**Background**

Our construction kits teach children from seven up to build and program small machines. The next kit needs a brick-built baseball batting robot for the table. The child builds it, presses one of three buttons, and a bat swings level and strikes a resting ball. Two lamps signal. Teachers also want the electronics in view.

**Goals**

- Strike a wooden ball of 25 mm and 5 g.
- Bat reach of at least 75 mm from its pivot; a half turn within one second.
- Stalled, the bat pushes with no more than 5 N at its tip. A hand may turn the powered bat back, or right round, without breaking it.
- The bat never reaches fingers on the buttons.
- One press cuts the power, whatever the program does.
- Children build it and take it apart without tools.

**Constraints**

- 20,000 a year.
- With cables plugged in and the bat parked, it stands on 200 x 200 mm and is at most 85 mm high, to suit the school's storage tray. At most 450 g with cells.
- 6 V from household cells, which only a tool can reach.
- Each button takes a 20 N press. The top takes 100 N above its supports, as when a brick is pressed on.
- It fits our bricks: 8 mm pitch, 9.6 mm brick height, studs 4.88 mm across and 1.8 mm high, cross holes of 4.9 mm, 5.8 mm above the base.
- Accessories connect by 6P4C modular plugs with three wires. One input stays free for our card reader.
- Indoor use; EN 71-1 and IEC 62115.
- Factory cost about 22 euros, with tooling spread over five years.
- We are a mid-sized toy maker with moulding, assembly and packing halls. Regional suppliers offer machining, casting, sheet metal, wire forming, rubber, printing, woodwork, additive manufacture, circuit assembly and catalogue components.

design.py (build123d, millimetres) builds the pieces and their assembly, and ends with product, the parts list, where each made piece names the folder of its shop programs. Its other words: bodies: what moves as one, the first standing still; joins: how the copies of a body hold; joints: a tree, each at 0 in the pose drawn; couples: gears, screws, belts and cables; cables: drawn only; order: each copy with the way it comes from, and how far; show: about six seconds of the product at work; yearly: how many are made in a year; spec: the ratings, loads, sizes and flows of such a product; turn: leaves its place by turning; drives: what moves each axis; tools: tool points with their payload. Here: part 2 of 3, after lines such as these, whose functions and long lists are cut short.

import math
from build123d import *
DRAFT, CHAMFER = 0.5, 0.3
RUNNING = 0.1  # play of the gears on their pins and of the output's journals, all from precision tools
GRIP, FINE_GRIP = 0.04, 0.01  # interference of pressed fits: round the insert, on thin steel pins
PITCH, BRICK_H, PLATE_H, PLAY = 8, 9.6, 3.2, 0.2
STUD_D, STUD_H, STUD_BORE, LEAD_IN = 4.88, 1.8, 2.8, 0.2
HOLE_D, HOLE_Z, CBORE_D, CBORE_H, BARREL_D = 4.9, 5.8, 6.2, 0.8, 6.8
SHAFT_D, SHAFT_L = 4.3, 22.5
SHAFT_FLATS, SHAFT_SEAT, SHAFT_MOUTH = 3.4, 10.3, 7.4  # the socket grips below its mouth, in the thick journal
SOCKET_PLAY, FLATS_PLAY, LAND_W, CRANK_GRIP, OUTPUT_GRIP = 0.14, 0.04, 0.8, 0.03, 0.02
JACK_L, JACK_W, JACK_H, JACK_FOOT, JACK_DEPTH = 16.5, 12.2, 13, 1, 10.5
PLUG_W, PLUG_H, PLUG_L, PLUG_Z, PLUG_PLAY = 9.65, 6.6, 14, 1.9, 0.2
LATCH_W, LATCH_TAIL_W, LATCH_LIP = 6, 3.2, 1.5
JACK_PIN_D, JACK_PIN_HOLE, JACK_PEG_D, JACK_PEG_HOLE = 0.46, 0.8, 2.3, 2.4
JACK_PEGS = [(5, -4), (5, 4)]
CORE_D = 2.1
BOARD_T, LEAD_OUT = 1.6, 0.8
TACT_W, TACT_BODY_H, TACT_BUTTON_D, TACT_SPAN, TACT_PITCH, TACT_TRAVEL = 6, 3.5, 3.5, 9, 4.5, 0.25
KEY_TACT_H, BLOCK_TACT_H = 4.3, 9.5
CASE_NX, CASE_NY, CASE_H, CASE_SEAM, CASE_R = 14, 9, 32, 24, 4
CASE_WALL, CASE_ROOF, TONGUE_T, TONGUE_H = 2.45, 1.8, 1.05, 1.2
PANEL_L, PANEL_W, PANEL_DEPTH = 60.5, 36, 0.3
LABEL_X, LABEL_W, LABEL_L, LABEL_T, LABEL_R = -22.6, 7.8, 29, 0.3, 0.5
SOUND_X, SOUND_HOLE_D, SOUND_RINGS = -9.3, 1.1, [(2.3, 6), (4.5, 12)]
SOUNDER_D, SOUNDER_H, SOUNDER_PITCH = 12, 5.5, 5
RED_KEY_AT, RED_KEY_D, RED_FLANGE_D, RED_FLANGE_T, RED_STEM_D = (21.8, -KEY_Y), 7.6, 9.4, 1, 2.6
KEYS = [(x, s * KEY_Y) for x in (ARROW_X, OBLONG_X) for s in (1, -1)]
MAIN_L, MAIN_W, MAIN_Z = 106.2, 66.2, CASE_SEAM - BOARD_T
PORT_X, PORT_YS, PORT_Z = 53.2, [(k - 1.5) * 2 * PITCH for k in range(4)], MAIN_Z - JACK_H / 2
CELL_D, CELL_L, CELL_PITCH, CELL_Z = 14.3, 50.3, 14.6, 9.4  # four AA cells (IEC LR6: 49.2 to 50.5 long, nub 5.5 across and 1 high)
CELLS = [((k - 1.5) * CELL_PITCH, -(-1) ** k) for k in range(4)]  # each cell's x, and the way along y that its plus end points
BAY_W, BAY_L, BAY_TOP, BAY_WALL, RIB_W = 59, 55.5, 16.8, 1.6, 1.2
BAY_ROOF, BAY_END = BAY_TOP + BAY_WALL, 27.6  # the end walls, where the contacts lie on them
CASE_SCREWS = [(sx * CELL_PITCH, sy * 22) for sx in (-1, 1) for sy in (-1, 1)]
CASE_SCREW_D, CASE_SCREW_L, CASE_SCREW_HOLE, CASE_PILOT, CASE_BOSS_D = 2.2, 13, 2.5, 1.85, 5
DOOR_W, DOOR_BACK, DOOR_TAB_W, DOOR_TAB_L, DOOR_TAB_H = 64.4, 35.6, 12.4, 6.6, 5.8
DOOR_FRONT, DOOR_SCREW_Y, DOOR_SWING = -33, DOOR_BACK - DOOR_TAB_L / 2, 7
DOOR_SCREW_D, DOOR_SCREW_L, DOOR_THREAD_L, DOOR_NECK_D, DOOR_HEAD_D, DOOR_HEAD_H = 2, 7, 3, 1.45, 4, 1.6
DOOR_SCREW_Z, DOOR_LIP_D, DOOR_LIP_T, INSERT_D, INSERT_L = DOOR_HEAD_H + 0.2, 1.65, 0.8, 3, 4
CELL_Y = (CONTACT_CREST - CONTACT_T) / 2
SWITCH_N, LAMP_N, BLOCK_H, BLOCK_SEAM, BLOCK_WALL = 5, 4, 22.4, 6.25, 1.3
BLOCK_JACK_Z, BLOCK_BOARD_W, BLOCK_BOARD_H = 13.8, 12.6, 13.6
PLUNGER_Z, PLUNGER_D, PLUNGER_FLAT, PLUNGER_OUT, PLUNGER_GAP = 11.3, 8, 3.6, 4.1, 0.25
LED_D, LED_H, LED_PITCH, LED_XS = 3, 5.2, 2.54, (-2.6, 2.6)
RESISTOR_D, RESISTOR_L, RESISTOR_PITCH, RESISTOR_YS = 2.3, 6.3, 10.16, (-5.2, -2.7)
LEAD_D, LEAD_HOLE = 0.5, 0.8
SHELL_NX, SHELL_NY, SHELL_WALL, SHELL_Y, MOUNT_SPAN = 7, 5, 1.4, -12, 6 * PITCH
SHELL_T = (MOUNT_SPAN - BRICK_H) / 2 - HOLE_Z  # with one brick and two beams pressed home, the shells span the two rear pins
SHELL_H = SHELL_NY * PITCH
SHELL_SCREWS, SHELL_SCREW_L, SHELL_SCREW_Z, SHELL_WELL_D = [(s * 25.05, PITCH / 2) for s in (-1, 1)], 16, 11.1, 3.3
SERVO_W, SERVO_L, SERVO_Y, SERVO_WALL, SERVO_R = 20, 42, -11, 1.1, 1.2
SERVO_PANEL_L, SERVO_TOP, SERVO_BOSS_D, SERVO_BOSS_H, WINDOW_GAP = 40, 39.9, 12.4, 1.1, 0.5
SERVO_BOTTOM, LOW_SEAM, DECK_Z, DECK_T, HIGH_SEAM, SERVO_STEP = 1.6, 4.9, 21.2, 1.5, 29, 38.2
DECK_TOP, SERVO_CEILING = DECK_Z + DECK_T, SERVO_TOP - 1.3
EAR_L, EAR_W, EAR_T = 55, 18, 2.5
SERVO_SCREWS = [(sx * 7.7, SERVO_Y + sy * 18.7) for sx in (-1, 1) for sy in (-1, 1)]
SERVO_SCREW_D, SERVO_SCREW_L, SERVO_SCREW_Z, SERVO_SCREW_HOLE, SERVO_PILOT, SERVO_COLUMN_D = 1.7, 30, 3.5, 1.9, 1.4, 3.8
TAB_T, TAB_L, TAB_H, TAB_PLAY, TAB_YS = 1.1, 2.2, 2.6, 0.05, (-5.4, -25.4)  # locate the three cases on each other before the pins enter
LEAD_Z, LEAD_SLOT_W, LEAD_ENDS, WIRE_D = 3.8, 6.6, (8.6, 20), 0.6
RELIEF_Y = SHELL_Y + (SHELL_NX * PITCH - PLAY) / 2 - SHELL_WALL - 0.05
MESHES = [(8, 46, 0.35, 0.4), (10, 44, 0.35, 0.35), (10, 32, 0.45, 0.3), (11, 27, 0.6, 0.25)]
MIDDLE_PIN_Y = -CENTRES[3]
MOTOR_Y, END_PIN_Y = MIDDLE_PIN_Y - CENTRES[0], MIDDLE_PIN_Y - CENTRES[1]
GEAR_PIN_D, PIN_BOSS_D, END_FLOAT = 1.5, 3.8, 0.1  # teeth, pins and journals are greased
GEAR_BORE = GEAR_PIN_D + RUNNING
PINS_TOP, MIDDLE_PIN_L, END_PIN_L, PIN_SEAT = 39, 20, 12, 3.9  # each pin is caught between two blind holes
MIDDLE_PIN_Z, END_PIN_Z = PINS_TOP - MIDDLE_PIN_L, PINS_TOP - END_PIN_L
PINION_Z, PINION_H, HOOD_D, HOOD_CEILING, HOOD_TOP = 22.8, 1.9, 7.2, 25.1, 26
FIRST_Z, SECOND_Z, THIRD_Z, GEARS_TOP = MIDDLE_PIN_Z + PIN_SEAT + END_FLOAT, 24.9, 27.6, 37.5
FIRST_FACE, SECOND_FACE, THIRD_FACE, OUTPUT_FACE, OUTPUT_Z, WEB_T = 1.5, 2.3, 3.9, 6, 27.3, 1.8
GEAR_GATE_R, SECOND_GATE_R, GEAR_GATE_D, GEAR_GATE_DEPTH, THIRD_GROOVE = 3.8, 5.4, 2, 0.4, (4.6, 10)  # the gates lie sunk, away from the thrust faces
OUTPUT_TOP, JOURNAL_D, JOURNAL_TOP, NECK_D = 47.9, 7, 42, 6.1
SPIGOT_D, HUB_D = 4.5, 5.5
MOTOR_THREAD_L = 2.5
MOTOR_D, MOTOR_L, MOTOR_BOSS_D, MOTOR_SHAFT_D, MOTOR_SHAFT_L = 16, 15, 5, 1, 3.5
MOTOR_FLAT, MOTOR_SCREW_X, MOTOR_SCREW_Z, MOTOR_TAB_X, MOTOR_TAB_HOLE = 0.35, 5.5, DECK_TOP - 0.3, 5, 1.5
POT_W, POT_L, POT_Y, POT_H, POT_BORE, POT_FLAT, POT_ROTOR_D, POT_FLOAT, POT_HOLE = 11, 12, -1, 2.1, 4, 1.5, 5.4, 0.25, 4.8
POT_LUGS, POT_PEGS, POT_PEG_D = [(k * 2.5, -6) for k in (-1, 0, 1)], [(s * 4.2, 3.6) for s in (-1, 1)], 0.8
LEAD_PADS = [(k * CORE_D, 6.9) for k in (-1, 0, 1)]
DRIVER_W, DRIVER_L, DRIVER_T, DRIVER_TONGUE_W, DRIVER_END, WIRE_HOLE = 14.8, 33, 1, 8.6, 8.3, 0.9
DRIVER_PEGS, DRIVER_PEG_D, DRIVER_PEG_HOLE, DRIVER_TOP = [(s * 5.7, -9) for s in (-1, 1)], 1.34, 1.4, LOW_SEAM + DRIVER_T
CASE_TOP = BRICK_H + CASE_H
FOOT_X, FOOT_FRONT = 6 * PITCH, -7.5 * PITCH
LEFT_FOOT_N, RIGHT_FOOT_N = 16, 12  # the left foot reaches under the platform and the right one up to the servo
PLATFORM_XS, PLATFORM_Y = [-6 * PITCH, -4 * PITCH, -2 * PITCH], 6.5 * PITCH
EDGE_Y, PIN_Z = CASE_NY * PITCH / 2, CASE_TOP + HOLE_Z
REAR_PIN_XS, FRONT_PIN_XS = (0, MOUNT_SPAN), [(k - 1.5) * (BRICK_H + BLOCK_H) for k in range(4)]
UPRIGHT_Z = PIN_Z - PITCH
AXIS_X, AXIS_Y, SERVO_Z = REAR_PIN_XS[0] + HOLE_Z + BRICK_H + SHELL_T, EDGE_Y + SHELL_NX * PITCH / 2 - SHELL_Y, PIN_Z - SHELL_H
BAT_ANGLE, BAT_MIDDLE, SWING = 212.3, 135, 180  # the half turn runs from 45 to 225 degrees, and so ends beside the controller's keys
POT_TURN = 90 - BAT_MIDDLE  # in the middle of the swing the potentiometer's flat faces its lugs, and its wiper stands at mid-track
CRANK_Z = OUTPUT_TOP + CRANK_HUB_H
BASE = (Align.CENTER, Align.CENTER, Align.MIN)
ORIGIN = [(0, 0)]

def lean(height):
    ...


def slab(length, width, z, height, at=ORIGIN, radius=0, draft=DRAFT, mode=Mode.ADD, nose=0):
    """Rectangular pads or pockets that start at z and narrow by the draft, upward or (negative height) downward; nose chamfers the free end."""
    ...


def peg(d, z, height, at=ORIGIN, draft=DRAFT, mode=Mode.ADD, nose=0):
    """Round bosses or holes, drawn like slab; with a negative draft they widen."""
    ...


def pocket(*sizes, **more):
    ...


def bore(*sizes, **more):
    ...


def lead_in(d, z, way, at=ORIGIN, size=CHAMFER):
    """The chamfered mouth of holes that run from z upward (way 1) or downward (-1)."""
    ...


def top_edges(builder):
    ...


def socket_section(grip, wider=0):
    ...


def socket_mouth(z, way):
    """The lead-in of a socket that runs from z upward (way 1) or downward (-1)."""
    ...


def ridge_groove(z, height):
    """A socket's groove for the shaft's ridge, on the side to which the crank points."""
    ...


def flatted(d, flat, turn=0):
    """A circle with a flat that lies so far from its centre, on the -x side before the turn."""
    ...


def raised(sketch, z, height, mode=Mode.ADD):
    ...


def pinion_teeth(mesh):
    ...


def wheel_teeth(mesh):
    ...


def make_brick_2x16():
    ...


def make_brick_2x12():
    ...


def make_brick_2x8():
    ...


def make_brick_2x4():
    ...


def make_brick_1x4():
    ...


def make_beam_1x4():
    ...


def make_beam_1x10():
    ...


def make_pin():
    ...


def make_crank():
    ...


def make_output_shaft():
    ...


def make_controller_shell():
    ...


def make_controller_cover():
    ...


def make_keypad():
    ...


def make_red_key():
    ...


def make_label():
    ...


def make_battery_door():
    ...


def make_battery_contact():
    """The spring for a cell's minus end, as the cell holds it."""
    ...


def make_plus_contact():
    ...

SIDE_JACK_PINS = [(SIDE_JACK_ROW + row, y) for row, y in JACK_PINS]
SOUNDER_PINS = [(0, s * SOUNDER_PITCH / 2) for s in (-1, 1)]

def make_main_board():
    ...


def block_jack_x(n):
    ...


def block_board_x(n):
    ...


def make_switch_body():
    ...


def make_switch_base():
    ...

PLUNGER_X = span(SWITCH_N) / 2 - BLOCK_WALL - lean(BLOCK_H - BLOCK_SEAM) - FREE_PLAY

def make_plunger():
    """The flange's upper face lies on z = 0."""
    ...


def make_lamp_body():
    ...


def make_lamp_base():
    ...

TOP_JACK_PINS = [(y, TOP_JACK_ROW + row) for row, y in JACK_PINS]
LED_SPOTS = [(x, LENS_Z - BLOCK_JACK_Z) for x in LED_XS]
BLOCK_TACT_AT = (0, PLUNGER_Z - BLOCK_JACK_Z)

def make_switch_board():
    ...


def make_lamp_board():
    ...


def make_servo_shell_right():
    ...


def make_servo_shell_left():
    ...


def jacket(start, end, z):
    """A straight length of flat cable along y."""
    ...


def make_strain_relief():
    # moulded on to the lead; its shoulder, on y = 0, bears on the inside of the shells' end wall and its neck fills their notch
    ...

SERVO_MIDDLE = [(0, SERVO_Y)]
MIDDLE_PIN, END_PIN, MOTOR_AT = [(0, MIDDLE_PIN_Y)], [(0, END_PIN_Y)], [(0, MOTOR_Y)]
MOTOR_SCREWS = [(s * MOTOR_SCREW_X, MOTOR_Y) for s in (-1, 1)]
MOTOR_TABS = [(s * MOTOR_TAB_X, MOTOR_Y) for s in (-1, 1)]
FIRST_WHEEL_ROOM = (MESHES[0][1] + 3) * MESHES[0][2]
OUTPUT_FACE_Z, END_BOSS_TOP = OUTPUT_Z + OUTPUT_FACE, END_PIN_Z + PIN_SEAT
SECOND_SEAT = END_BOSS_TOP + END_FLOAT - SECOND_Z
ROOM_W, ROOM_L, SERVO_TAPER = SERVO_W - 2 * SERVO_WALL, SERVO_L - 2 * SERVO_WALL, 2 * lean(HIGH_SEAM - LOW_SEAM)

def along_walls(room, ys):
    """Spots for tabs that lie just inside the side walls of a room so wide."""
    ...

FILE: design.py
def make_servo_top():
    low_ceiling, past_tab = SERVO_STEP - SERVO_WALL, (TAB_L + TAB_T) / 2 + TAB_PLAY
    with BuildPart() as top:
        slab(SERVO_W, SERVO_L, HIGH_SEAM, SERVO_STEP - HIGH_SEAM, SERVO_MIDDLE, SERVO_R)
        slab(SERVO_W - 0.4, SERVO_PANEL_L - 0.4, SERVO_STEP, SERVO_TOP - SERVO_STEP, [(0, SHELL_Y)], SERVO_R)
        chamfer(top_edges(top), 0.3)
        slab(EAR_W, EAR_L, HIGH_SEAM, EAR_T, [(0, SHELL_Y)], 1)
        peg(SERVO_BOSS_D, SERVO_TOP, SERVO_BOSS_H)
        fillet(top_edges(top), 0.4)
        pocket(ROOM_W, ROOM_L, HIGH_SEAM, low_ceiling - HIGH_SEAM, SERVO_MIDDLE)
        pocket(ROOM_W - 0.8, SERVO_L - 10, low_ceiling, SERVO_CEILING - low_ceiling, SERVO_MIDDLE)
        peg(SERVO_COLUMN_D, HIGH_SEAM, low_ceiling - HIGH_SEAM, SERVO_SCREWS, -DRAFT)
        bore(SERVO_PILOT, HIGH_SEAM, 6, SERVO_SCREWS)
        lead_in(SERVO_PILOT, HIGH_SEAM, 1, SERVO_SCREWS)
        peg(PIN_BOSS_D, SERVO_CEILING, GEARS_TOP + END_FLOAT - SERVO_CEILING, MIDDLE_PIN + END_PIN)
        bore(GEAR_PIN_D + 0.02, GEARS_TOP, PINS_TOP + END_FLOAT - GEARS_TOP, MIDDLE_PIN + END_PIN, 0)
        lead_in(GEAR_PIN_D + 0.02, GEARS_TOP + END_FLOAT, 1, MIDDLE_PIN + END_PIN)
        # four ribs meet the middle case's tabs lengthwise, and two hold the output gear down
        slab(1.6, TAB_T, SERVO_CEILING, HIGH_SEAM - SERVO_CEILING, [(s * (ROOM_W / 2 - 0.1), y) for s in (-1, 1) for y in (TAB_YS[0] - past_tab, TAB_YS[1] + past_tab)], nose=CHAMFER)
        slab(4.8, RIB_W + 0.4, SERVO_CEILING, OUTPUT_FACE_Z + END_FLOAT - SERVO_CEILING, [(s * 6.9, 0) for s in (-1, 1)], nose=CHAMFER)
        bore(JOURNAL_D + RUNNING, SERVO_CEILING, SERVO_TOP + SERVO_BOSS_H - SERVO_CEILING, draft=0)
        lead_in(JOURNAL_D + RUNNING, SERVO_CEILING, 1)
    return top.part


def make_servo_middle():
    with BuildPart() as middle:
        slab(SERVO_W, SERVO_L, HIGH_SEAM, LOW_SEAM - HIGH_SEAM, SERVO_MIDDLE, SERVO_R)
        pocket(ROOM_W, ROOM_L, HIGH_SEAM, DECK_TOP - HIGH_SEAM, SERVO_MIDDLE)
        pocket(ROOM_W - SERVO_TAPER, ROOM_L - SERVO_TAPER, LOW_SEAM, DECK_Z - LOW_SEAM, SERVO_MIDDLE)
        peg(SERVO_COLUMN_D, HIGH_SEAM, DECK_TOP - HIGH_SEAM, SERVO_SCREWS, -DRAFT)
        peg(SERVO_COLUMN_D + 0.1, LOW_SEAM, DECK_Z - LOW_SEAM, SERVO_SCREWS, -DRAFT)
        bore(SERVO_SCREW_HOLE - 0.1, DECK_Z, LOW_SEAM - DECK_Z, SERVO_SCREWS, -DRAFT)
        bore(SERVO_SCREW_HOLE - 0.1, DECK_Z, HIGH_SEAM - DECK_Z, SERVO_SCREWS, -DRAFT)
        # a hood over the pinion, open toward the first wheel, carries the end pin's boss
        peg(HOOD_D, DECK_TOP, HOOD_TOP - DECK_TOP, MOTOR_AT)
        bore(FIRST_WHEEL_ROOM, DECK_TOP, HOOD_TOP - DECK_TOP, MIDDLE_PIN, -DRAFT)
        bore(MOTOR_BOSS_D, DECK_Z, DECK_T, MOTOR_AT, 0)  # the motor's boss fits without play
        bore(MOTOR_BOSS_D, DECK_TOP, HOOD_CEILING - DECK_TOP, MOTOR_AT)
        lead_in(MOTOR_BOSS_D, DECK_Z, 1, MOTOR_AT)
        peg(PIN_BOSS_D, HOOD_CEILING, END_BOSS_TOP - HOOD_CEILING, END_PIN)
        # the middle pin's boss hangs under the deck, beside the motor
        peg(PIN_BOSS_D, DECK_TOP, FIRST_Z - END_FLOAT - DECK_TOP, MIDDLE_PIN)
        peg(PIN_BOSS_D, DECK_Z, MIDDLE_PIN_Z - SERVO_WALL - DECK_Z, MIDDLE_PIN)
        bore(MOTOR_D + 0.1, DECK_Z, -PIN_SEAT, MOTOR_AT, -DRAFT)
        for floor, at in ((MIDDLE_PIN_Z, MIDDLE_PIN), (END_PIN_Z, END_PIN)):
            bore(GEAR_PIN_D - FINE_GRIP, floor, PIN_SEAT, at, 0)
            lead_in(GEAR_PIN_D - FINE_GRIP, floor + PIN_SEAT, -1, at)
        bore(1.8, DECK_Z, DECK_T, MOTOR_SCREWS, 0)
        bore(3.4, DECK_TOP, MOTOR_SCREW_Z - DECK_TOP, MOTOR_SCREWS, 0)
        bore(SPIGOT_D + RUNNING, DECK_Z, DECK_T, draft=0)
        lead_in(SPIGOT_D + RUNNING, DECK_TOP, -1, size=0.1)
        slab(TAB_T + 0.4, TAB_L, HIGH_SEAM, DECK_TOP - HIGH_SEAM, along_walls(ROOM_W + 0.4, TAB_YS), draft=-DRAFT)
        slab(TAB_T, TAB_L, HIGH_SEAM, TAB_H, along_walls(ROOM_W, TAB_YS), nose=0.4)
        # two ribs carry the board, and their pegs set its potentiometer on the output's axis
        slab(4.6, 1.9, DECK_Z, DRIVER_TOP - DECK_Z, [(x + math.copysign(1.3, x), y) for x, y in DRIVER_PEGS])
        peg(DRIVER_PEG_D, DRIVER_TOP, -DRIVER_T - 1.4, DRIVER_PEGS, 0, nose=CHAMFER)
    return middle.part


def make_servo_bottom():
    floor, corner = SERVO_BOTTOM + SERVO_WALL, 4.2
    corners = [(x + math.copysign(0.3, x), y + math.copysign(0.3, y)) for x, y in SERVO_SCREWS]
    length, width = SERVO_L - SERVO_TAPER, SERVO_W - SERVO_TAPER
    with BuildPart() as bottom:
        slab(width, length, LOW_SEAM, SERVO_BOTTOM - LOW_SEAM, SERVO_MIDDLE, SERVO_R)
        with BuildSketch(Plane.XY.offset(floor)):
            with Locations(*SERVO_MIDDLE):
                Rectangle(width - 2 * SERVO_WALL - 0.2, length - 2 * SERVO_WALL - 0.2)
            with Locations(*corners):
                Rectangle(corner + 2 * SERVO_WALL, corner + 2 * SERVO_WALL, mode=Mode.SUBTRACT)
        extrude(amount=LOW_SEAM - floor, mode=Mode.SUBTRACT)
        pocket(corner, corner, SERVO_BOTTOM, SERVO_SCREW_Z - SERVO_BOTTOM, corners, draft=0)
        bore(SERVO_SCREW_HOLE, SERVO_SCREW_Z, LOW_SEAM - SERVO_SCREW_Z, SERVO_SCREWS, 0)
        pocket(LEAD_SLOT_W, 4, LOW_SEAM, floor - LOW_SEAM, [(0, SERVO_Y + SERVO_L / 2)], draft=0)
        slab(2.4, RIB_W, floor, LOW_SEAM - floor, [(s * 7.9, SERVO_Y) for s in (-1, 1)])  # ribs and corners carry the board's edges
        slab(TAB_T, TAB_L, floor, LOW_SEAM + TONGUE_H - floor, along_walls(ROOM_W - SERVO_TAPER, TAB_YS), nose=CHAMFER)
    return bottom.part


def make_pinion():
    with BuildPart() as pinion:
        raised(pinion_teeth(0), 0, PINION_H)
        raised(flatted(MOTOR_SHAFT_D - FINE_GRIP, MOTOR_FLAT - FINE_GRIP / 2), 0, PINION_H, Mode.SUBTRACT)
        lead_in(MOTOR_SHAFT_D - FINE_GRIP, 0, 1, size=LEAD_IN)
    return pinion.part


def gear_bore(start, end):
    bore(GEAR_BORE, start, end - start, draft=0)
    lead_in(GEAR_BORE, start, 1, size=LEAD_IN)
    lead_in(GEAR_BORE, end, -1, size=LEAD_IN)


def make_first_gear():
    height = THIRD_Z - END_FLOAT - FIRST_Z
    with BuildPart() as gear:
        raised(wheel_teeth(0), 0, FIRST_FACE)
        raised(pinion_teeth(1), FIRST_FACE, height - FIRST_FACE)
        gear_bore(0, height)
        bore(GEAR_GATE_D, 0, GEAR_GATE_DEPTH, [(GEAR_GATE_R, 0)], 30)
    return gear.part


def make_second_gear():
    """Its hollow hub reaches down over the hood, and rests on the end pin's boss."""
    seat, height = SECOND_SEAT, GEARS_TOP - SECOND_Z
    with BuildPart() as gear:
        raised(wheel_teeth(1), 0, SECOND_FACE)
        peg(HOOD_D, SECOND_FACE, seat + 1.4 - SECOND_FACE)
        raised(pinion_teeth(2), seat + 1.4, height - seat - 1.4)
        bore(HOOD_D + 0.5, 0, HOOD_TOP + 0.3 - SECOND_Z)
        bore(PIN_BOSS_D + 0.6, 0, seat)
        gear_bore(seat, height)
        bore(GEAR_GATE_D, 0, GEAR_GATE_DEPTH, [(SECOND_GATE_R, 0)], 30)
    return gear.part


def make_third_gear():
    """A groove between hub and rim evens out the wheel, and takes the gate."""
    height = GEARS_TOP - THIRD_Z
    with BuildPart() as gear:
        raised(wheel_teeth(2), 0, THIRD_FACE)
        raised(pinion_teeth(3), THIRD_FACE, height - THIRD_FACE)
        bore(THIRD_GROOVE[1], 0, THIRD_FACE - WEB_T)
        peg(THIRD_GROOVE[0], 0, THIRD_FACE - WEB_T, draft=-DRAFT)
        gear_bore(0, height)
    return gear.part


def make_output_gear():
    """In the servo's heights; +x is the way the crank points. It has no stop: a hand can turn it right round."""
    web, shoulder, key, opening = OUTPUT_FACE_Z - WEB_T, DECK_TOP + END_FLOAT, DRIVER_TOP + POT_H + 0.4, 2 * lean(SHAFT_MOUTH) + OUTPUT_GRIP
    with BuildPart() as gear:
        raised(wheel_teeth(3), OUTPUT_Z, OUTPUT_FACE)
        bore(11, OUTPUT_Z, web - OUTPUT_Z)
        peg(HUB_D, web, shoulder - web)
        peg(SPIGOT_D, shoulder, DECK_Z - shoulder, draft=0)
        peg(SPIGOT_D - 0.2, DECK_Z, key - DECK_Z)
        raised(flatted(POT_BORE + FINE_GRIP, POT_FLAT, POT_TURN), key, DRIVER_TOP - 0.4 - key)  # the tail that turns the potentiometer
        chamfer(gear.edges().group_by(Axis.Z)[0], CHAMFER)
        peg(JOURNAL_D + 0.1, OUTPUT_FACE_Z, JOURNAL_TOP - OUTPUT_FACE_Z, nose=CHAMFER)
        peg(NECK_D, JOURNAL_TOP, OUTPUT_TOP - JOURNAL_TOP)
        raised(socket_section(OUTPUT_GRIP), OUTPUT_TOP, -SHAFT_SEAT, Mode.SUBTRACT)
        extrude(Pos(0, 0, OUTPUT_TOP) * socket_section(OUTPUT_GRIP, opening), amount=-SHAFT_MOUTH, taper=DRAFT, mode=Mode.SUBTRACT)
        socket_mouth(OUTPUT_TOP, -1)
        ridge_groove(OUTPUT_TOP, -SHAFT_SEAT)
        bore(SHAFT_FLATS - 0.6, OUTPUT_TOP - SHAFT_SEAT, shoulder + 1.5 - OUTPUT_TOP + SHAFT_SEAT, draft=1.5)
    return gear.part


def make_servo_board():
    with BuildPart() as part:
        with BuildSketch() as outline:
            with Locations(*SERVO_MIDDLE):
                Rectangle(DRIVER_W, DRIVER_L)
            Rectangle(DRIVER_TONGUE_W, DRIVER_END, align=(Align.CENTER, Align.MIN))
            fillet(outline.vertices(), 1)
        extrude(amount=DRIVER_T)
        for d, spots in ((MOTOR_TAB_HOLE, MOTOR_TABS), (WIRE_HOLE, POT_LUGS + POT_PEGS + LEAD_PADS), (DRIVER_PEG_HOLE, DRIVER_PEGS), (POT_HOLE, ORIGIN)):
            bore(d, 0, DRIVER_T, spots, 0)
    return part.part


# ---- Bought parts

def make_motor_can():
    with BuildPart() as can:
        peg(MOTOR_D, 0, -MOTOR_L, draft=0)
        fillet(top_edges(can), 0.5)
        peg(MOTOR_BOSS_D, 0, 1.2, draft=0)
        slab(MOTOR_TAB_HOLE - 0.3, 0.3, -MOTOR_L, -2.3, [(s * MOTOR_TAB_X, 0) for s in (-1, 1)], draft=0)
        bore(MOTOR_SHAFT_D + 0.04, 1.2, -MOTOR_L, draft=0)
        bore(1.6, 0, -MOTOR_THREAD_L, [(s * MOTOR_SCREW_X, 0) for s in (-1, 1)], 0)
    return can.part


def make_motor_shaft():
    with BuildPart() as shaft:
        shoulder = PINION_Z - DECK_Z
        peg(MOTOR_SHAFT_D, shoulder, 1.25 - MOTOR_L - shoulder, draft=0)
        raised(flatted(MOTOR_SHAFT_D, MOTOR_FLAT), shoulder, MOTOR_SHAFT_L - shoulder)
        chamfer(top_edges(shaft), 0.1)
    return shaft.part


def make_potentiometer_body():
    with BuildPart() as body:
        slab(POT_W, POT_L, 0, POT_H, [(0, POT_Y)], 1, 0)
        peg(WIRE_D, 0, -DRIVER_T - LEAD_OUT, POT_LUGS, 0)
        peg(POT_PEG_D, 0, -DRIVER_T, POT_PEGS, 0)
        bore(POT_ROTOR_D + 2 * POT_FLOAT, 0, POT_H, draft=0)
        bore(POT_ROTOR_D + 2 + 2 * POT_FLOAT, 0.5, POT_H - 1, draft=0)
    return body.part


def make_potentiometer_shaft():
    with BuildPart() as shaft:
        peg(POT_ROTOR_D, 0.3, POT_H - 0.3, draft=0)
        peg(POT_ROTOR_D + 2, 0.55, POT_H - 1.1, draft=0)
        raised(flatted(POT_BORE, POT_FLAT), 0, POT_H, Mode.SUBTRACT)
    return shaft.part


def make_servo_lead():
    """The jacket at the servo's end of its flat cable, in the servo's frame."""
    with BuildPart() as lead:
        add(jacket(*LEAD_ENDS, LEAD_Z))
        with BuildSketch(Plane((0, LEAD_ENDS[0], LEAD_Z), (1, 0, 0), (0, 1, 0))):
            with Locations(*[(x, 0) for x, _ in LEAD_PADS]):
                Circle(WIRE_D / 2)
        extrude(amount=LEAD_ENDS[1] - LEAD_ENDS[0], mode=Mode.SUBTRACT)
    return lead.part


def make_lead_wire():
    """One of that cable's wires, whose stripped end bends up through the board."""
    pad_y = LEAD_PADS[0][1]
    with BuildPart() as wire:
        with BuildLine():
            FilletPolyline((0, LEAD_ENDS[1], LEAD_Z), (0, pad_y, LEAD_Z), (0, pad_y, DRIVER_TOP + LEAD_OUT), radius=1)
        with BuildSketch(Plane((0, LEAD_ENDS[1], LEAD_Z), (1, 0, 0), (0, 1, 0))):
            Circle(WIRE_D / 2)
        sweep()
    return wire.part


def jack_body():
    floor = PLUG_Z - (PLUG_H + PLUG_PLAY) / 2
    with BuildPart() as jack:
        slab(JACK_L, JACK_W, -JACK_H / 2, JACK_H, [(JACK_L / 2, 0)], draft=0)
        pocket(JACK_DEPTH, PLUG_W + PLUG_PLAY, floor, PLUG_H + PLUG_PLAY, [(JACK_DEPTH / 2, 0)], draft=0)
        pocket(JACK_DEPTH, LATCH_W + PLUG_PLAY, floor, -1.45, [(JACK_DEPTH / 2, 0)], draft=0)
        pocket(JACK_DEPTH - LATCH_LIP, LATCH_W + PLUG_PLAY, floor, -2.8, [((JACK_DEPTH + LATCH_LIP) / 2, 0)], draft=0)
        pocket(4, LATCH_TAIL_W + 0.8, floor, -3.8, [(2, 0)], draft=0)
    return jack.part


def make_side_entry_jack():
    with BuildPart() as jack:
        add(jack_body())
        peg(JACK_PIN_D, JACK_H / 2, BOARD_T + LEAD_OUT, SIDE_JACK_PINS, 0)
        peg(JACK_PEG_D, JACK_H / 2, BOARD_T + LEAD_OUT, JACK_PEGS, 0)
    return jack.part


def make_top_entry_jack():
    with BuildPart() as jack:
        add(jack_body())
        # each side steps in behind the plug's room, and has two windows where the contacts' carrier snaps in
        pocket(JACK_L - JACK_DEPTH, 0.6, -JACK_H / 2, JACK_H, [((JACK_L + JACK_DEPTH) / 2, s * JACK_W / 2) for s in (-1, 1)], draft=0)
        for z in (-5.8, 3.8):
            pocket(3.4, 2, z, 2, [(JACK_L - 3, s * JACK_W / 2) for s in (-1, 1)], draft=0)
        with BuildSketch(Plane.YZ.offset(JACK_L)):
            with Locations((-4.6, 5.4), (4.6, 5.4), (-2.5, -5.4), (2.5, -5.4)):
                Rectangle(2, 2)
        extrude(amount=JACK_FOOT)
        with BuildSketch(Plane.YZ.offset(JACK_L)):
            with Locations(*TOP_JACK_PINS):
                Circle(JACK_PIN_D / 2)
        extrude(amount=JACK_FOOT + BOARD_T + LEAD_OUT)
    return jack.part


def make_plug():
    back, belly = JACK_DEPTH - PLUG_L, PLUG_Z - PLUG_H / 2
    with BuildPart() as plug:
        with BuildSketch(Plane.XZ):
            Polygon((10.3, belly), (8.5, belly), (8.5, belly - 0.4), (-5.5, -3.9), (-5.5, -4.6), (10.3, belly - 0.8), align=None)
        extrude(amount=LATCH_W / 2, both=True)
        pocket(10, LATCH_W, belly, -5, [(LATCH_LIP + 0.05 - 5, s * (LATCH_W + LATCH_TAIL_W) / 2) for s in (-1, 1)], draft=0)
        slab(PLUG_L, PLUG_W, belly, PLUG_H, [(back + PLUG_L / 2, 0)], draft=0)
        pocket(6, 3 * CORE_D + 0.4, PLUG_Z - CORE_D / 2 - 0.2, CORE_D + 0.4, [(back + 3, 0)], draft=0)
    return plug.part


def make_tact_body():
    with BuildPart() as body:
        slab(TACT_W, TACT_W, 0, TACT_BODY_H, draft=0)
        slab(TACT_SPAN, 0.7, 0, 0.3, [(0, s * TACT_PITCH / 2) for s in (-1, 1)], draft=0)
        bore(TACT_BUTTON_D + 0.2, TACT_BODY_H, -1.3, draft=0)
    return body.part


def tact_button(height):
    with BuildPart() as button:
        peg(TACT_BUTTON_D, TACT_BODY_H - 0.8, height - TACT_BODY_H + 0.8, draft=0)
        chamfer(top_edges(button), 0.15)
    return button.part


def make_key_switch_button():
    return tact_button(KEY_TACT_H)


def make_block_switch_button():
    return tact_button(BLOCK_TACT_H)


def make_led():
    with BuildPart() as led:
        peg(LED_D, 0, LED_H, draft=0)
        fillet(top_edges(led), LED_D / 2 - 0.1)
        peg(LED_D + 0.8, 0, 1, draft=0)
        peg(LEAD_D, 0, -BOARD_T - LEAD_OUT, [(s * LED_PITCH / 2, 0) for s in (-1, 1)], 0)
    return led.part


def make_resistor():
    axis, foot = RESISTOR_D / 2, RESISTOR_PITCH / 2
    with BuildPart() as resistor:
        with BuildLine(Plane.XZ):
            FilletPolyline((-foot, -BOARD_T - LEAD_OUT), (-foot, axis), (foot, axis), (foot, -BOARD_T - LEAD_OUT), radius=0.8)
        with BuildSketch(Plane.XY.offset(-BOARD_T - LEAD_OUT)):
            with Locations((-foot, 0)):
                Circle(LEAD_D / 2)
        sweep()
        with BuildSketch(Plane.XY.offset(axis)):
            with Locations(*[(s * (RESISTOR_L / 2 - 1), 0) for s in (-1, 1)]):
                RectangleRounded(2, RESISTOR_D, 0.6)
            Rectangle(RESISTOR_L - 2, RESISTOR_D - 0.4)
            split(bisect_by=Plane.XZ)
        revolve(axis=Axis((0, 0, axis), (1, 0, 0)))
    return resistor.part


def make_sounder():
    with BuildPart() as sounder:
        peg(SOUNDER_D, 0, SOUNDER_H, draft=0)
        chamfer(top_edges(sounder), 0.4)
        bore(2, SOUNDER_H, -1, draft=0)
        peg(LEAD_D, 0, -BOARD_T - LEAD_OUT, SOUNDER_PINS, 0)
    return sounder.part


def make_cell():
    with BuildPart() as cell:
        peg(CELL_D, 0, CELL_L - 1.2, draft=0)
        chamfer(cell.edges().filter_by(GeomType.CIRCLE), 0.45)
        peg(5.1, CELL_L - 1.2, 1.2, draft=0)
    return cell.part


def cross_recess(z, size, depth):
    pocket(size, size / 4, z, -depth, draft=0)
    pocket(size / 4, size, z, -depth, draft=0)


def pan_screw(d, length, head_d, head_h, point):
    with BuildPart() as screw:
        peg(head_d, 0, head_h, draft=0)
        fillet(top_edges(screw), head_h / 2)
        peg(d, 0, point - length, draft=0)
        with Locations((0, 0, -length)):
            Cone(max(d / 2 - point, 0.2), d / 2, point, align=BASE)
        cross_recess(head_h, head_d / 2, head_h / 2)
    return screw.part


def make_case_screw():
    return pan_screw(CASE_SCREW_D, CASE_SCREW_L, 4.2, 1.8, 1.8)


def make_servo_screw():
    return pan_screw(SERVO_SCREW_D, SERVO_SCREW_L, 3.2, 1.4, 1.4)


def make_shell_screw():
    return pan_screw(SERVO_SCREW_D, SHELL_SCREW_L, 3.2, 1.4, 1.4)


def make_motor_screw():
    return pan_screw(1.6, 3, 3.2, 1.3, 0.2)


def make_door_screw():
    with BuildPart() as screw:
        add(pan_screw(DOOR_SCREW_D, DOOR_SCREW_L, DOOR_HEAD_D, DOOR_HEAD_H, 0.2))
        bore(DOOR_HEAD_D, 0, DOOR_THREAD_L - DOOR_SCREW_L, draft=0)
        peg(DOOR_NECK_D, 0, DOOR_THREAD_L - DOOR_SCREW_L, draft=0)
    return screw.part


def make_insert():
    with BuildPart() as insert:
        peg(INSERT_D, 0, -INSERT_L, draft=0)
        Hole(1)
    return insert.part


def dowel(length):
    with BuildPart() as pin:
        peg(GEAR_PIN_D, 0, length, draft=0)
        chamfer(pin.edges().filter_by(GeomType.CIRCLE), LEAD_IN)
    return pin.part


def make_middle_pin():
    return dowel(MIDDLE_PIN_L)


def make_end_pin():
    return dowel(END_PIN_L)


# ---- Places

def on_side(x, y, z, way=1):
    """A brick on end: its length upright, its studs toward way * x."""
    return Plane((x, y, z), (0, 0, 1), (way, 0, 0)).location


def mate(turn, count, other, toward):
    """The turn of a gear of other teeth that meshes with one of count teeth, from which it lies in the direction toward."""
    return (toward + 180 + 180 / other - count / other * (turn - toward)) % (360 / other)


UPSIDE_DOWN, ALONG_Y = Rot(180, 0, 0), Rot(0, 0, 90)
CASE = Pos(0, 0, BRICK_H)
ON_MAIN = CASE * Pos(0, 0, CASE_SEAM)
CONTACTS = {pole: [CASE * Plane((x, pole * way * BAY_END, MAIN_Z), (-pole * way, 0, 0), (0, -pole * way, 0)).location for x, way in CELLS] for pole in (-1, 1)}
PORTS = {(side, k): CASE * Pos(side * PORT_X, y, PORT_Z) * Rot(0, 0, 90 + side * 90) for side in (-1, 1) for k, y in enumerate(PORT_YS)}
LAYER_XS = [x - HOLE_Z for x in FRONT_PIN_XS]
ROW_Y = -EDGE_Y - PITCH
SWITCHES = [on_side(x + BRICK_H, ROW_Y, UPRIGHT_Z + PITCH / 2) for x in LAYER_XS[:3]]
LAMPS = [on_side(x, ROW_Y, UPRIGHT_Z + PITCH) for x in (LAYER_XS[0] - BLOCK_H, LAYER_XS[3] + BRICK_H)]
BLOCKS = [(place, SWITCH_N) for place in SWITCHES] + [(place, LAMP_N) for place in LAMPS]
BLOCK_JACKS = [place * Pos(block_jack_x(n), 0, BLOCK_JACK_Z) for place, n in BLOCKS]
BLOCK_BOARDS = [place * Plane((block_board_x(n), 0, BLOCK_JACK_Z), (0, 1, 0), (1, 0, 0)).location for place, n in BLOCKS]
ON_SWITCH_BOARDS = [place * Pos(*BLOCK_TACT_AT, BOARD_T) for place in BLOCK_BOARDS[:3]]
KEY_SWITCHES = [ON_MAIN * Pos(x, y) * ALONG_Y for x, y in KEYS + [RED_KEY_AT]]
USED_PORTS = [(1, 3), (1, 2), (1, 0), (-1, 0), (-1, 3), (-1, 2)]  # inputs at the right: three switches; outputs at the left: two lamps, servo
SERVO = Pos(AXIS_X, AXIS_Y, SERVO_Z)
SHELLS = {side: SERVO * Plane((0, SHELL_Y, SHELL_H / 2), (0, side, 0), (side, 0, 0)).location for side in (-1, 1)}
RELIEF = Pos(0, RELIEF_Y, LEAD_Z)
OUTPUT = SERVO * Rot(0, 0, BAT_ANGLE)
THIRD_TURN = mate(BAT_ANGLE, MESHES[3][1], MESHES[3][0], 270)
SECOND_TURN = mate(THIRD_TURN, MESHES[2][1], MESHES[2][0], 270)
FIRST_TURN = mate(SECOND_TURN, MESHES[1][1], MESHES[1][0], 90)

PINION_TURN = mate(FIRST_TURN, MESHES[0][1], MESHES[0][0], 270)

if __name__ == "__main__":
    brick_2x8, brick_1x4, beam_1x4, beam_1x10, pin = make_brick_2x8(), make_brick_1x4(), make_beam_1x4(), make_beam_1x10(), make_pin()
    side_jack, top_jack, plug, tact_body = make_side_entry_jack(), make_top_entry_jack(), make_plug(), make_tact_body()
    key_button, block_button, contact, plus_contact, cell = make_key_switch_button(), make_block_switch_button(), make_battery_contact(), make_plus_contact(), make_cell()
    switch_body, switch_base, plunger, switch_board = make_switch_body(), make_switch_base(), make_plunger(), make_switch_board()
    lamp_body, lamp_base, lamp_board, led, resistor = make_lamp_body(), make_lamp_base(), make_lamp_board(), make_led(), make_resistor()
    case_screw, servo_screw, shell_screw, motor_screw, lead_wire = make_case_screw(), make_servo_screw(), make_shell_screw(), make_motor_screw(), make_lead_wire()
    assembly = Compound(children=[
        CASE * make_controller_shell(),  # Controller shell-1
        CASE * make_controller_cover(),  # Controller cover-1
        CASE * Pos(0, 0, MAIN_Z) * make_main_board(),  # Main board-1
        *[place * side_jack for place in PORTS.values()],  # Port jack
        *[place * tact_body for place in KEY_SWITCHES],  # Key switch body
        *[place * key_button for place in KEY_SWITCHES],  # Key switch button
        ON_MAIN * Pos(SOUND_X, 0) * make_sounder(),  # Sounder-1
        CASE * make_keypad(),  # Keypad-1
        CASE * Pos(*RED_KEY_AT) * make_red_key(),  # Red key-1
        CASE * Pos(LABEL_X, 0, CASE_H - PANEL_DEPTH - LABEL_T) * make_label(),  # Label-1
        *[CASE * Pos(x, y, BAY_TOP) * UPSIDE_DOWN * case_screw for x, y in CASE_SCREWS],  # Case screw
        *[place * contact for place in CONTACTS[-1]],  # Battery contact
        *[place * plus_contact for place in CONTACTS[1]],  # Plus contact
        *[CASE * Pos(x, way * CELL_Y, CELL_Z) * Rot(-90 * way, 0, 0) * Pos(0, 0, -CELL_L / 2) * cell for x, way in CELLS],  # Cell
        CASE * make_battery_door(),  # Battery door-1
        CASE * Pos(0, DOOR_SCREW_Y, DOOR_TAB_H) * UPSIDE_DOWN * make_insert(),  # Insert-1
        CASE * Pos(0, DOOR_SCREW_Y, DOOR_SCREW_Z) * UPSIDE_DOWN * make_door_screw(),  # Door screw-1
        Pos(-FOOT_X, FOOT_FRONT + LEFT_FOOT_N * PITCH / 2) * ALONG_Y * make_brick_2x16(),  # Blue brick 2x16-1
        Pos(FOOT_X, FOOT_FRONT + RIGHT_FOOT_N * PITCH / 2) * ALONG_Y * make_brick_2x12(),  # Blue brick 2x12-1
        *[Pos(x, PLATFORM_Y, CASE_TOP) * ALONG_Y * brick_2x8 for x in PLATFORM_XS],  # Blue brick 2x8
        *[Pos(k * PITCH, EDGE_Y - PITCH / 2, CASE_TOP) * beam_1x4 for k in (1, 5)],  # Beam 1x4
        Pos(5 * PITCH, PITCH / 2 - EDGE_Y, CASE_TOP) * beam_1x4,  # Beam 1x4-3
        Pos(-2 * PITCH, PITCH / 2 - EDGE_Y, CASE_TOP) * beam_1x10,  # Beam 1x10-1
        *[on_side(x - way * HOLE_Z, EDGE_Y + PITCH / 2, UPRIGHT_Z, way) * beam_1x4 for x, way in zip(REAR_PIN_XS, (-1, 1))],  # Beam 1x4
        *[on_side(x, -EDGE_Y - PITCH / 2, UPRIGHT_Z) * beam_1x4 for x in LAYER_XS],  # Beam 1x4
        *[Pos(x, EDGE_Y, PIN_Z) * ALONG_Y * pin for x in REAR_PIN_XS],  # Pin
        *[Pos(x, -EDGE_Y, PIN_Z) * ALONG_Y * pin for x in FRONT_PIN_XS],  # Pin
        on_side(AXIS_X - SHELL_T, EDGE_Y + PITCH, UPRIGHT_Z, -1) * make_brick_2x4(),  # Yellow brick 2x4-1
        *[on_side(x, ROW_Y - PITCH / 2, UPRIGHT_Z) * brick_1x4 for x in LAYER_XS],  # Yellow brick 1x4
        *[place * switch_body for place in SWITCHES],  # Switch body
        *[place * switch_base for place in SWITCHES],  # Switch base
        *[place * Plane((PLUNGER_X, 0, PLUNGER_Z), (0, 1, 0), (1, 0, 0)).location * plunger for place in SWITCHES],  # Plunger
        *[place * switch_board for place in BLOCK_BOARDS[:3]],  # Switch board
        *[place * tact_body for place in ON_SWITCH_BOARDS],  # Block switch body
        *[place * block_button for place in ON_SWITCH_BOARDS],  # Block switch button
        *[place * lamp_body for place in LAMPS],  # Lamp body
        *[place * lamp_base for place in LAMPS],  # Lamp base
        BLOCK_BOARDS[3] * lamp_board,  # Red lamp board-1
        BLOCK_BOARDS[4] * lamp_board,  # Blue lamp board-1
        *[BLOCK_BOARDS[3] * Pos(x, y, BOARD_T) * led for x, y in LED_SPOTS],  # Red LED
        *[BLOCK_BOARDS[4] * Pos(x, y, BOARD_T) * led for x, y in LED_SPOTS],  # Blue LED
        *[place * Pos(0, y, BOARD_T) * resistor for place in BLOCK_BOARDS[3:] for y in RESISTOR_YS],  # Resistor
        *[place * top_jack for place in BLOCK_JACKS],  # Block jack
        *[place * plug for place in BLOCK_JACKS + [PORTS[port] for port in USED_PORTS]],  # Plug
        SHELLS[-1] * make_servo_shell_left(),  # Servo shell left-1
        SHELLS[1] * make_servo_shell_right(),  # Servo shell right-1
        *[SHELLS[1] * Pos(x, y, SHELL_SCREW_Z) * shell_screw for x, y in SHELL_SCREWS],  # Shell screw
        SERVO * RELIEF * make_strain_relief(),  # Strain relief-1
        SERVO * make_servo_lead(),  # Servo lead-1
        *[SERVO * Pos(x, 0) * lead_wire for x, _ in LEAD_PADS],  # Lead wire
        SERVO * make_servo_top(),  # Servo top-1
        SERVO * make_servo_middle(),  # Servo middle-1
        SERVO * make_servo_bottom(),  # Servo bottom-1
        *[SERVO * Pos(x, y, SERVO_SCREW_Z) * UPSIDE_DOWN * servo_screw for x, y in SERVO_SCREWS],  # Servo screw
        SERVO * Pos(0, 0, LOW_SEAM) * make_servo_board(),  # Servo board-1
        SERVO * Pos(0, MOTOR_Y, DECK_Z) * make_motor_can(),  # Motor can-1
        SERVO * Pos(0, MOTOR_Y, DECK_Z) * Rot(0, 0, PINION_TURN) * make_motor_shaft(),  # Motor shaft-1
        *[SERVO * Pos(x, y, MOTOR_SCREW_Z) * motor_screw for x, y in MOTOR_SCREWS],  # Motor screw
        SERVO * Pos(0, 0, DRIVER_TOP) * make_potentiometer_body(),  # Potentiometer body-1
        OUTPUT * Pos(0, 0, DRIVER_TOP) * Rot(0, 0, POT_TURN) * make_potentiometer_shaft(),  # Potentiometer shaft-1
        SERVO * Pos(0, MIDDLE_PIN_Y, MIDDLE_PIN_Z) * make_middle_pin(),  # Middle pin-1
        SERVO * Pos(0, END_PIN_Y, END_PIN_Z) * make_end_pin(),  # End pin-1
        SERVO * Pos(0, MOTOR_Y, PINION_Z) * Rot(0, 0, PINION_TURN) * make_pinion(),  # Pinion-1
        SERVO * Pos(0, MIDDLE_PIN_Y, FIRST_Z) * Rot(0, 0, FIRST_TURN) * make_first_gear(),  # First gear-1
        SERVO * Pos(0, END_PIN_Y, SECOND_Z) * Rot(0, 0, SECOND_TURN) * make_second_gear(),  # Second gear-1
        SERVO * Pos(0, MIDDLE_PIN_Y, GEARS_TOP) * Rot(0, 0, THIRD_TURN) * UPSIDE_DOWN * make_third_gear(),  # Third gear-1
        OUTPUT * make_output_gear(),  # Output gear-1
        OUTPUT * Pos(0, 0, OUTPUT_TOP - SHAFT_SEAT + SHAFT_L / 2) * Rot(0, 90, 0) * make_output_shaft(),  # Output shaft-1
        OUTPUT * Pos(0, 0, CRANK_Z) * make_crank(),  # Crank-1
        OUTPUT * Pos(5.5 * PITCH, 0, CRANK_Z + PLATE_H) * beam_1x10,  # Beam 1x10-2
    ])


# ---- The product

def copies(name, *numbers):
    return [f"{name}-{k}" for k in numbers]


def made(folder, material, finish, **more):
    return {"folder": folder, "material": material, "finish": finish, **more}


def bought(name, material, finish, grams, **more):
    return {"bought": name, "material": material, "finish": finish, "grams": grams, **more}


def put(names, way=None, travel=20):
    return {"put": [names] if isinstance(names, str) else names, **({"from": way, "travel": travel} if way else {})}


def spot(place, *point):
    return list((place * Pos(*point)).position)


UP, DOWN, LEFT, RIGHT, FRONT, REAR = [0, 0, 1], [0, 0, -1], [-1, 0, 0], [1, 0, 0], [0, -1, 0], [0, 1, 0]


def flat_cable(way):
    """Three cores side by side along a way of points, each with the direction in which the cable is wide."""
    points, cores = [Vector(point) for point, _ in way], []
    legs = [(b - a).normalized() for a, b in zip(points, points[1:])]
    headings = [legs[0], legs[0], *((a + b).normalized() for a, b in zip(legs[1:-2], legs[2:-1])), legs[-1], legs[-1]]
    across = [(Vector(wide) - heading * Vector(wide).dot(heading)).normalized() for (_, wide), heading in zip(way, headings)]
    for k in (-1, 0, 1):
        cores.append({"d": CORE_D, "finish": "black plastic", "through": [["frame", list(p + a * k * CORE_D), list(h)] for p, a, h in zip(points, across, headings)]})
    return cores


def from_plug(place, wide):
    return [(spot(place, x, 0, PLUG_Z), wide) for x in (JACK_DEPTH - PLUG_L + 5.5, JACK_DEPTH - PLUG_L - 0.5)]


def lead(port, way, end):
    return flat_cable(from_plug(PORTS[USED_PORTS[port]], REAR) + way + end)


def to_block(k, wide):
    return from_plug(BLOCK_JACKS[k], wide)[::-1]


CABLES = [
    *lead(0, [((68, 25.5, 27.4), REAR), ((80, 21.5, 24.5), (1, 1, 0.5)), ((86.5, 8, 20), (1, 0, 0.8)), ((86, -6, 18), (1, 0, 0.8)), ((78, -26, 16.5), (0.1, 0, 1)),
              ((71.5, -35, 15.5), (-0.5, 0.4, 0.7)), ((63, -43, 14), (-0.6, 1, 0.1)), ((51, -49, 15), (-0.3, 1, -0.3)), ((35, -52.5, 12), (0, 1, -0.3)), ((12, -53.5, 8.5), (0, 1, -0.3)),
              ((-11, -50.5, 8), (0, 1, -0.2)), ((-23.5, -46, 11.5), REAR)], to_block(0, REAR)),
    *lead(1, [((65, 6.5, 26), (0, 1, -0.5)), ((73, 11.5, 22), (-0.5, 0.5, -1)), ((77, 24, 14.5), (-0.5, 0, -1)), ((72.5, 37.5, 8.5), (-0.6, -0.6, -1)), ((60, 44, 5), (0, -1, -0.6)),
              ((42, 43, 4), FRONT), ((22, 31, 4), (0.6, -1, 0)), ((11, 8, 1.5), RIGHT), ((9, -20, 1.3), RIGHT), ((8, -34, 1.3), RIGHT), ((7, -42.5, 4), RIGHT), ((4.8, -45, 12), (1, 0.8, 0))], to_block(1, REAR)),
    *lead(2, [((66, -21, 25), (-0.4, 1, 0)), ((73, -8, 20), (-1, 0.6, -0.3)), ((82, 8, 13.5), (-1, 0.3, -0.7)), ((85.5, 24, 9), (-1, 0, -0.7)), ((81, 41, 5.5), (-1, -0.5, -0.5)), ((63, 52, 1.8), FRONT),
              ((44, 47, 1.3), (0.4, -1, 0)), ((33, 33, 1.3), RIGHT), ((32, 8, 1.3), RIGHT), ((33, -20, 1.3), RIGHT), ((34, -34, 1.3), RIGHT), ((34.5, -42, 4), RIGHT), ((35.2, -44.8, 12), (1, 0.8, 0))], to_block(2, REAR)),
    *lead(3, [((-65, -24.5, 25), REAR), ((-69, -29, 18.5), (-0.6, 1, 0)), ((-65.5, -36.5, 16.5), (-1, 0.3, 0)), ((-61.5, -42.5, 21), (-1, -0.6, 0))], to_block(3, FRONT)),
    *lead(4, [((-63.5, 22.5, 24), (-0.3, 1, 0)), ((-67.5, 17, 16), (-1, 0.6, 0.8)), ((-70.5, 5, 10), (-0.4, 0, 1)), ((-76, -18, 9), (-0.6, 0, 1)), ((-72, -36, 11.5), (-0.6, -0.6, 1)),
              ((-57, -46, 14.5), (0, -1, 0.6)), ((-41, -46, 13.5), (0, -1, 0.3)), ((-26, -42, 6), (0, -1, 0.3)), ((-13, -40, 5), (0, -1, 1)), ((3, -38.2, 11.5), UP), ((22, -38, 16), UP),
              ((44, -38.5, 16), UP), ((56, -41.5, 16), (0, -1, 0.8)), ((65, -43.5, 20.5), FRONT)], to_block(4, FRONT)),
    *lead(5, [((-64, 7.5, 27), (0, 0.6, 1)), ((-70.5, 11.5, 26), UP), ((-71, 20.5, 22.5), UP), ((-64, 35, 18.5), (0.3, -0.3, 1)), ((-53, 46, 15.5), (0.6, -0.6, 0.4)), ((-37, 54, 13.5), (0.4, -1, 0)),
              ((-22, 58, 6), (0.3, -1, 0)), ((-8, 60, 2), (0.2, -1, 0)), ((6, 63, 1.3), (0.3, -1, 0)), ((23, 76, 1.3), (1, -0.6, 0)), ((AXIS_X, 94, 1.3), RIGHT), ((AXIS_X, 110, 1.3), RIGHT),
              ((AXIS_X, 117, 8.3), RIGHT), ((AXIS_X, 110, 15), RIGHT)], [(spot(SERVO, 0, LEAD_ENDS[1] + y, LEAD_Z), RIGHT) for y in (1.5, 0)]),
]

BLUE, RED, YELLOW, BLACK = "#2f55c0 plastic", "#c0241e plastic", "#fbc81e plastic", "#17191a plastic"
MOTOR = "small brushed DC motor 16 x 15, D shaft 1, 3 to 6 V; at 5 V 9500 rpm, 1.8 mN m and 0.6 A at stall"
POTENTIOMETER = "hollow-shaft potentiometer 11 x 12 x 2.1, 10k linear over 333 degrees, endless, D bore 4"
FLAT_CABLE, LEAD_WIRES = "flat cable 6.3 x 2.1, three cores of 0.2 mm2, 1.5 A", copies("Lead wire", 1, 2, 3)
KEY_SWITCH, BLOCK_SWITCH = (f"tactile switch 6 x 6 x {height}, surface mount, 1.6 N" for height in (KEY_TACT_H, BLOCK_TACT_H))
LAMP_PARTS = [("Red lamp board-1", copies("Red LED", 1, 2) + copies("Resistor", 1, 2)), ("Blue lamp board-1", copies("Blue LED", 1, 2) + copies("Resistor", 3, 4))]
ROW_BLOCKS = [("Lamp base-1", "Lamp body-1"), *[(f"Switch base-{k}", f"Switch body-{k}") for k in (1, 2, 3)], ("Lamp base-2", "Lamp body-2")]
ROW_LAYERS = [[f"Beam 1x4-{k + 5}", f"Yellow brick 1x4-{k}"] for k in (1, 2, 3, 4)]
ON_COVER = copies("Blue brick 2x8", 1, 2, 3) + copies("Beam 1x4", 1, 2, 3) + ["Beam 1x10-1"]
FEET = ["Blue brick 2x16-1", "Blue brick 2x12-1"]
CELL_CONTACTS = copies("Battery contact", 1, 2, 3, 4) + copies("Plus contact", 1, 2, 3, 4)
PINNED = [("Beam 1x4-1", "Beam 1x4-4"), ("Beam 1x4-2", "Beam 1x4-5"), *[("Beam 1x10-1", f"Beam 1x4-{k}") for k in (6, 7, 8)], ("Beam 1x4-3", "Beam 1x4-9")]
PLUGGED = copies("Block jack", 1, 2, 3, 4, 5) + [f"Port jack-{list(PORTS).index(port) + 1}" for port in USED_PORTS]
TRAIN = [("third", "Third gear-1", MIDDLE_PIN_Y), ("second", "Second gear-1", END_PIN_Y), ("first", "First gear-1", MIDDLE_PIN_Y), ("rotor", "Pinion-1", MOTOR_Y)]
BAT_REACH = 10.5 * PITCH - PLAY / 2

product = {
    "name": "Brick-built baseball batting robot",
    "yearly": 20000,
    "pieces": {
        "Blue brick 2x16": made("brick_2x16", "ABS", BLUE),
        "Blue brick 2x12": made("brick_2x12", "ABS", BLUE),
        "Blue brick 2x8": made("brick_2x8", "ABS", BLUE),
        "Yellow brick 2x4": made("brick_2x4", "ABS", YELLOW),
        "Yellow brick 1x4": made("brick_1x4", "ABS", YELLOW),
        "Beam 1x4": made("beam_1x4", "ABS", RED),
        "Beam 1x10": made("beam_1x10", "ABS", RED),
        "Pin": made("pin", "acetal (POM)", BLACK),
        "Output shaft": made("output_shaft", "PBT-GF30", "#ebe8e8 plastic"),
        "Crank": made("crank", "PC", "white plastic"),
        "Controller shell": made("controller_shell", "PC", "#141a6e plastic"),  # shell and door are translucent
        "Controller cover": made("controller_cover", "PC", "clear"),
        "Battery door": made("battery_door", "PC", "#141a6e plastic"),
        "Battery contact": made("battery_contact", "stainless spring steel 301", "nickel", flexible=True),
        "Plus contact": made("plus_contact", "stainless spring steel 301", "nickel"),
        "Keypad": made("keypad", "silicone", "black rubber"),
        "Red key": made("red_key", "ABS", "#e04a48 plastic"),
        "Label": made("label", "PET", BLACK),
        "Main board": made("main_board", "FR4", "white"),
        "Switch body": made("switch_body", "ABS", "#3f6cd0 plastic"),
        "Switch base": made("switch_base", "ABS", "#3f6cd0 plastic"),
        "Plunger": made("plunger", "ABS", RED),
        "Switch board": made("switch_board", "FR4", "green"),
        "Lamp body": made("lamp_body", "PC", "clear"),
        "Lamp base": made("lamp_base", "PC", "clear"),
        "Red lamp board": made("red_lamp_board", "FR4", "red"),
        "Blue lamp board": made("blue_lamp_board", "FR4", "blue"),
        "Servo shell left": made("servo_shell_left", "ABS", BLACK),
        "Servo shell right": made("servo_shell_right", "ABS", BLACK),
        "Strain relief": made("strain_relief", "TPU", "black rubber"),
        "Servo top": made("servo_top", "PBT-GF30", BLACK),
        "Servo middle": made("servo_middle", "PBT-GF30", BLACK),
        "Servo bottom": made("servo_bottom", "PBT-GF30", BLACK),
        "Pinion": made("pinion", "PA6", BLACK),
        "First gear": made("first_gear", "acetal (POM)", "white plastic"),
        "Second gear": made("second_gear", "PA6-GF30", "white plastic"),
        "Third gear": made("third_gear", "PBT-GF30", BLACK),
        "Output gear": made("output_gear", "PA6-GF30", "#c4c6cc plastic"),
        "Servo board": made("servo_board", "FR4", "green"),
        "Motor can": bought(MOTOR, "steel", "zinc steel", 10, threads=[{"male": False, "d": 1.6, "pitch": 0.35, "from": [s * MOTOR_SCREW_X, 0, 0], "to": [s * MOTOR_SCREW_X, 0, -MOTOR_THREAD_L]} for s in (-1, 1)]),
        "Motor shaft": bought(MOTOR, "steel", "steel", 0.11),
        "Potentiometer body": bought(POTENTIOMETER, "PA6", BLACK, 0.35),
        "Potentiometer shaft": bought(POTENTIOMETER, "acetal (POM)", "white plastic", 0.05),
        "Servo lead": bought(FLAT_CABLE, "PVC", BLACK, 0.18),
        "Lead wire": bought(FLAT_CABLE, "copper", "copper", 0.03),
        "Port jack": bought("modular jack 6P4C, side entry, 1.5 A", "PBT-GF30", BLACK, 2.6),
        "Block jack": bought("modular jack 6P4C, top entry, 1.5 A", "PBT-GF30", "#a9adb0 plastic", 2.6),
        "Plug": bought("modular plug 6P4C for flat cable, 1.5 A", "PC", "clear", 0.9),
        "Key switch body": bought(KEY_SWITCH, "PA6", BLACK, 0.25),
        "Key switch button": bought(KEY_SWITCH, "acetal (POM)", "grey plastic", 0.03),
        "Block switch body": bought(BLOCK_SWITCH, "PA6", BLACK, 0.25),
        "Block switch button": bought(BLOCK_SWITCH, "acetal (POM)", "grey plastic", 0.09),
        "Sounder": bought("piezo sounder 12 x 5.5, 5 V, 4 kHz", "PBT-GF30", "#9a9ca0 plastic", 0.7),
        "Red LED": bought("water-clear red LED, T-1, 20 mA", "epoxy", "#efe9e6 plastic", 0.1),
        "Blue LED": bought("water-clear blue LED, T-1, 20 mA", "epoxy", "#efe9e6 plastic", 0.1),
        "Resistor": bought("carbon film resistor 330 ohm, 0.25 W", "ceramic", "#c9a066 paint", 0.2),
        "Cell": {"bought": "CELL AA", "grams": 23},
        "Case screw": {"bought": f"TAPPING {CASE_SCREW_D}x{CASE_SCREW_L}"},
        "Servo screw": {"bought": f"TAPPING {SERVO_SCREW_D}x{SERVO_SCREW_L}"},
        "Shell screw": {"bought": f"TAPPING {SERVO_SCREW_D}x{SHELL_SCREW_L}"},
        "Motor screw": {"bought": "ISO7045 M1.6x3"},  # bought with a nylon locking patch
        "Door screw": bought(f"captive pan head screw M2 x {DOOR_SCREW_L}, cross recess, necked, {DOOR_THREAD_L} of thread", "steel", "zinc steel", 0.22,
                             threads=[{"male": True, "d": DOOR_SCREW_D, "pitch": 0.4, "from": [0, 0, DOOR_THREAD_L - DOOR_SCREW_L], "to": [0, 0, -DOOR_SCREW_L]}]),
        "Insert": {"bought": f"INSERT M2x{INSERT_L}"},
        "Middle pin": bought(f"hardened dowel pin {GEAR_PIN_D} m6 x {MIDDLE_PIN_L}, steel, ISO 8734", "bearing steel 100Cr6", "steel", 0.28),
        "End pin": bought(f"hardened dowel pin {GEAR_PIN_D} m6 x {END_PIN_L}, steel, ISO 8734", "bearing steel 100Cr6", "steel", 0.17),
    },
    "bodies": {
        "frame": ["Controller shell-1"],
        "bat": ["Output gear-1", "Potentiometer shaft-1", "Output shaft-1", "Crank-1", "Beam 1x10-2"],
        "third": ["Third gear-1"], "second": ["Second gear-1"], "first": ["First gear-1"], "rotor": ["Pinion-1", "Motor shaft-1"],
        **{f"button {k}": [f"Plunger-{k}", f"Block switch button-{k}"] for k in (1, 2, 3)},
        **{f"key {k}": [f"Key switch button-{k}"] for k in (1, 2, 3, 4)},  # the keypad's mat flexes down with each
        "key 5": ["Red key-1", "Key switch button-5"],
    },
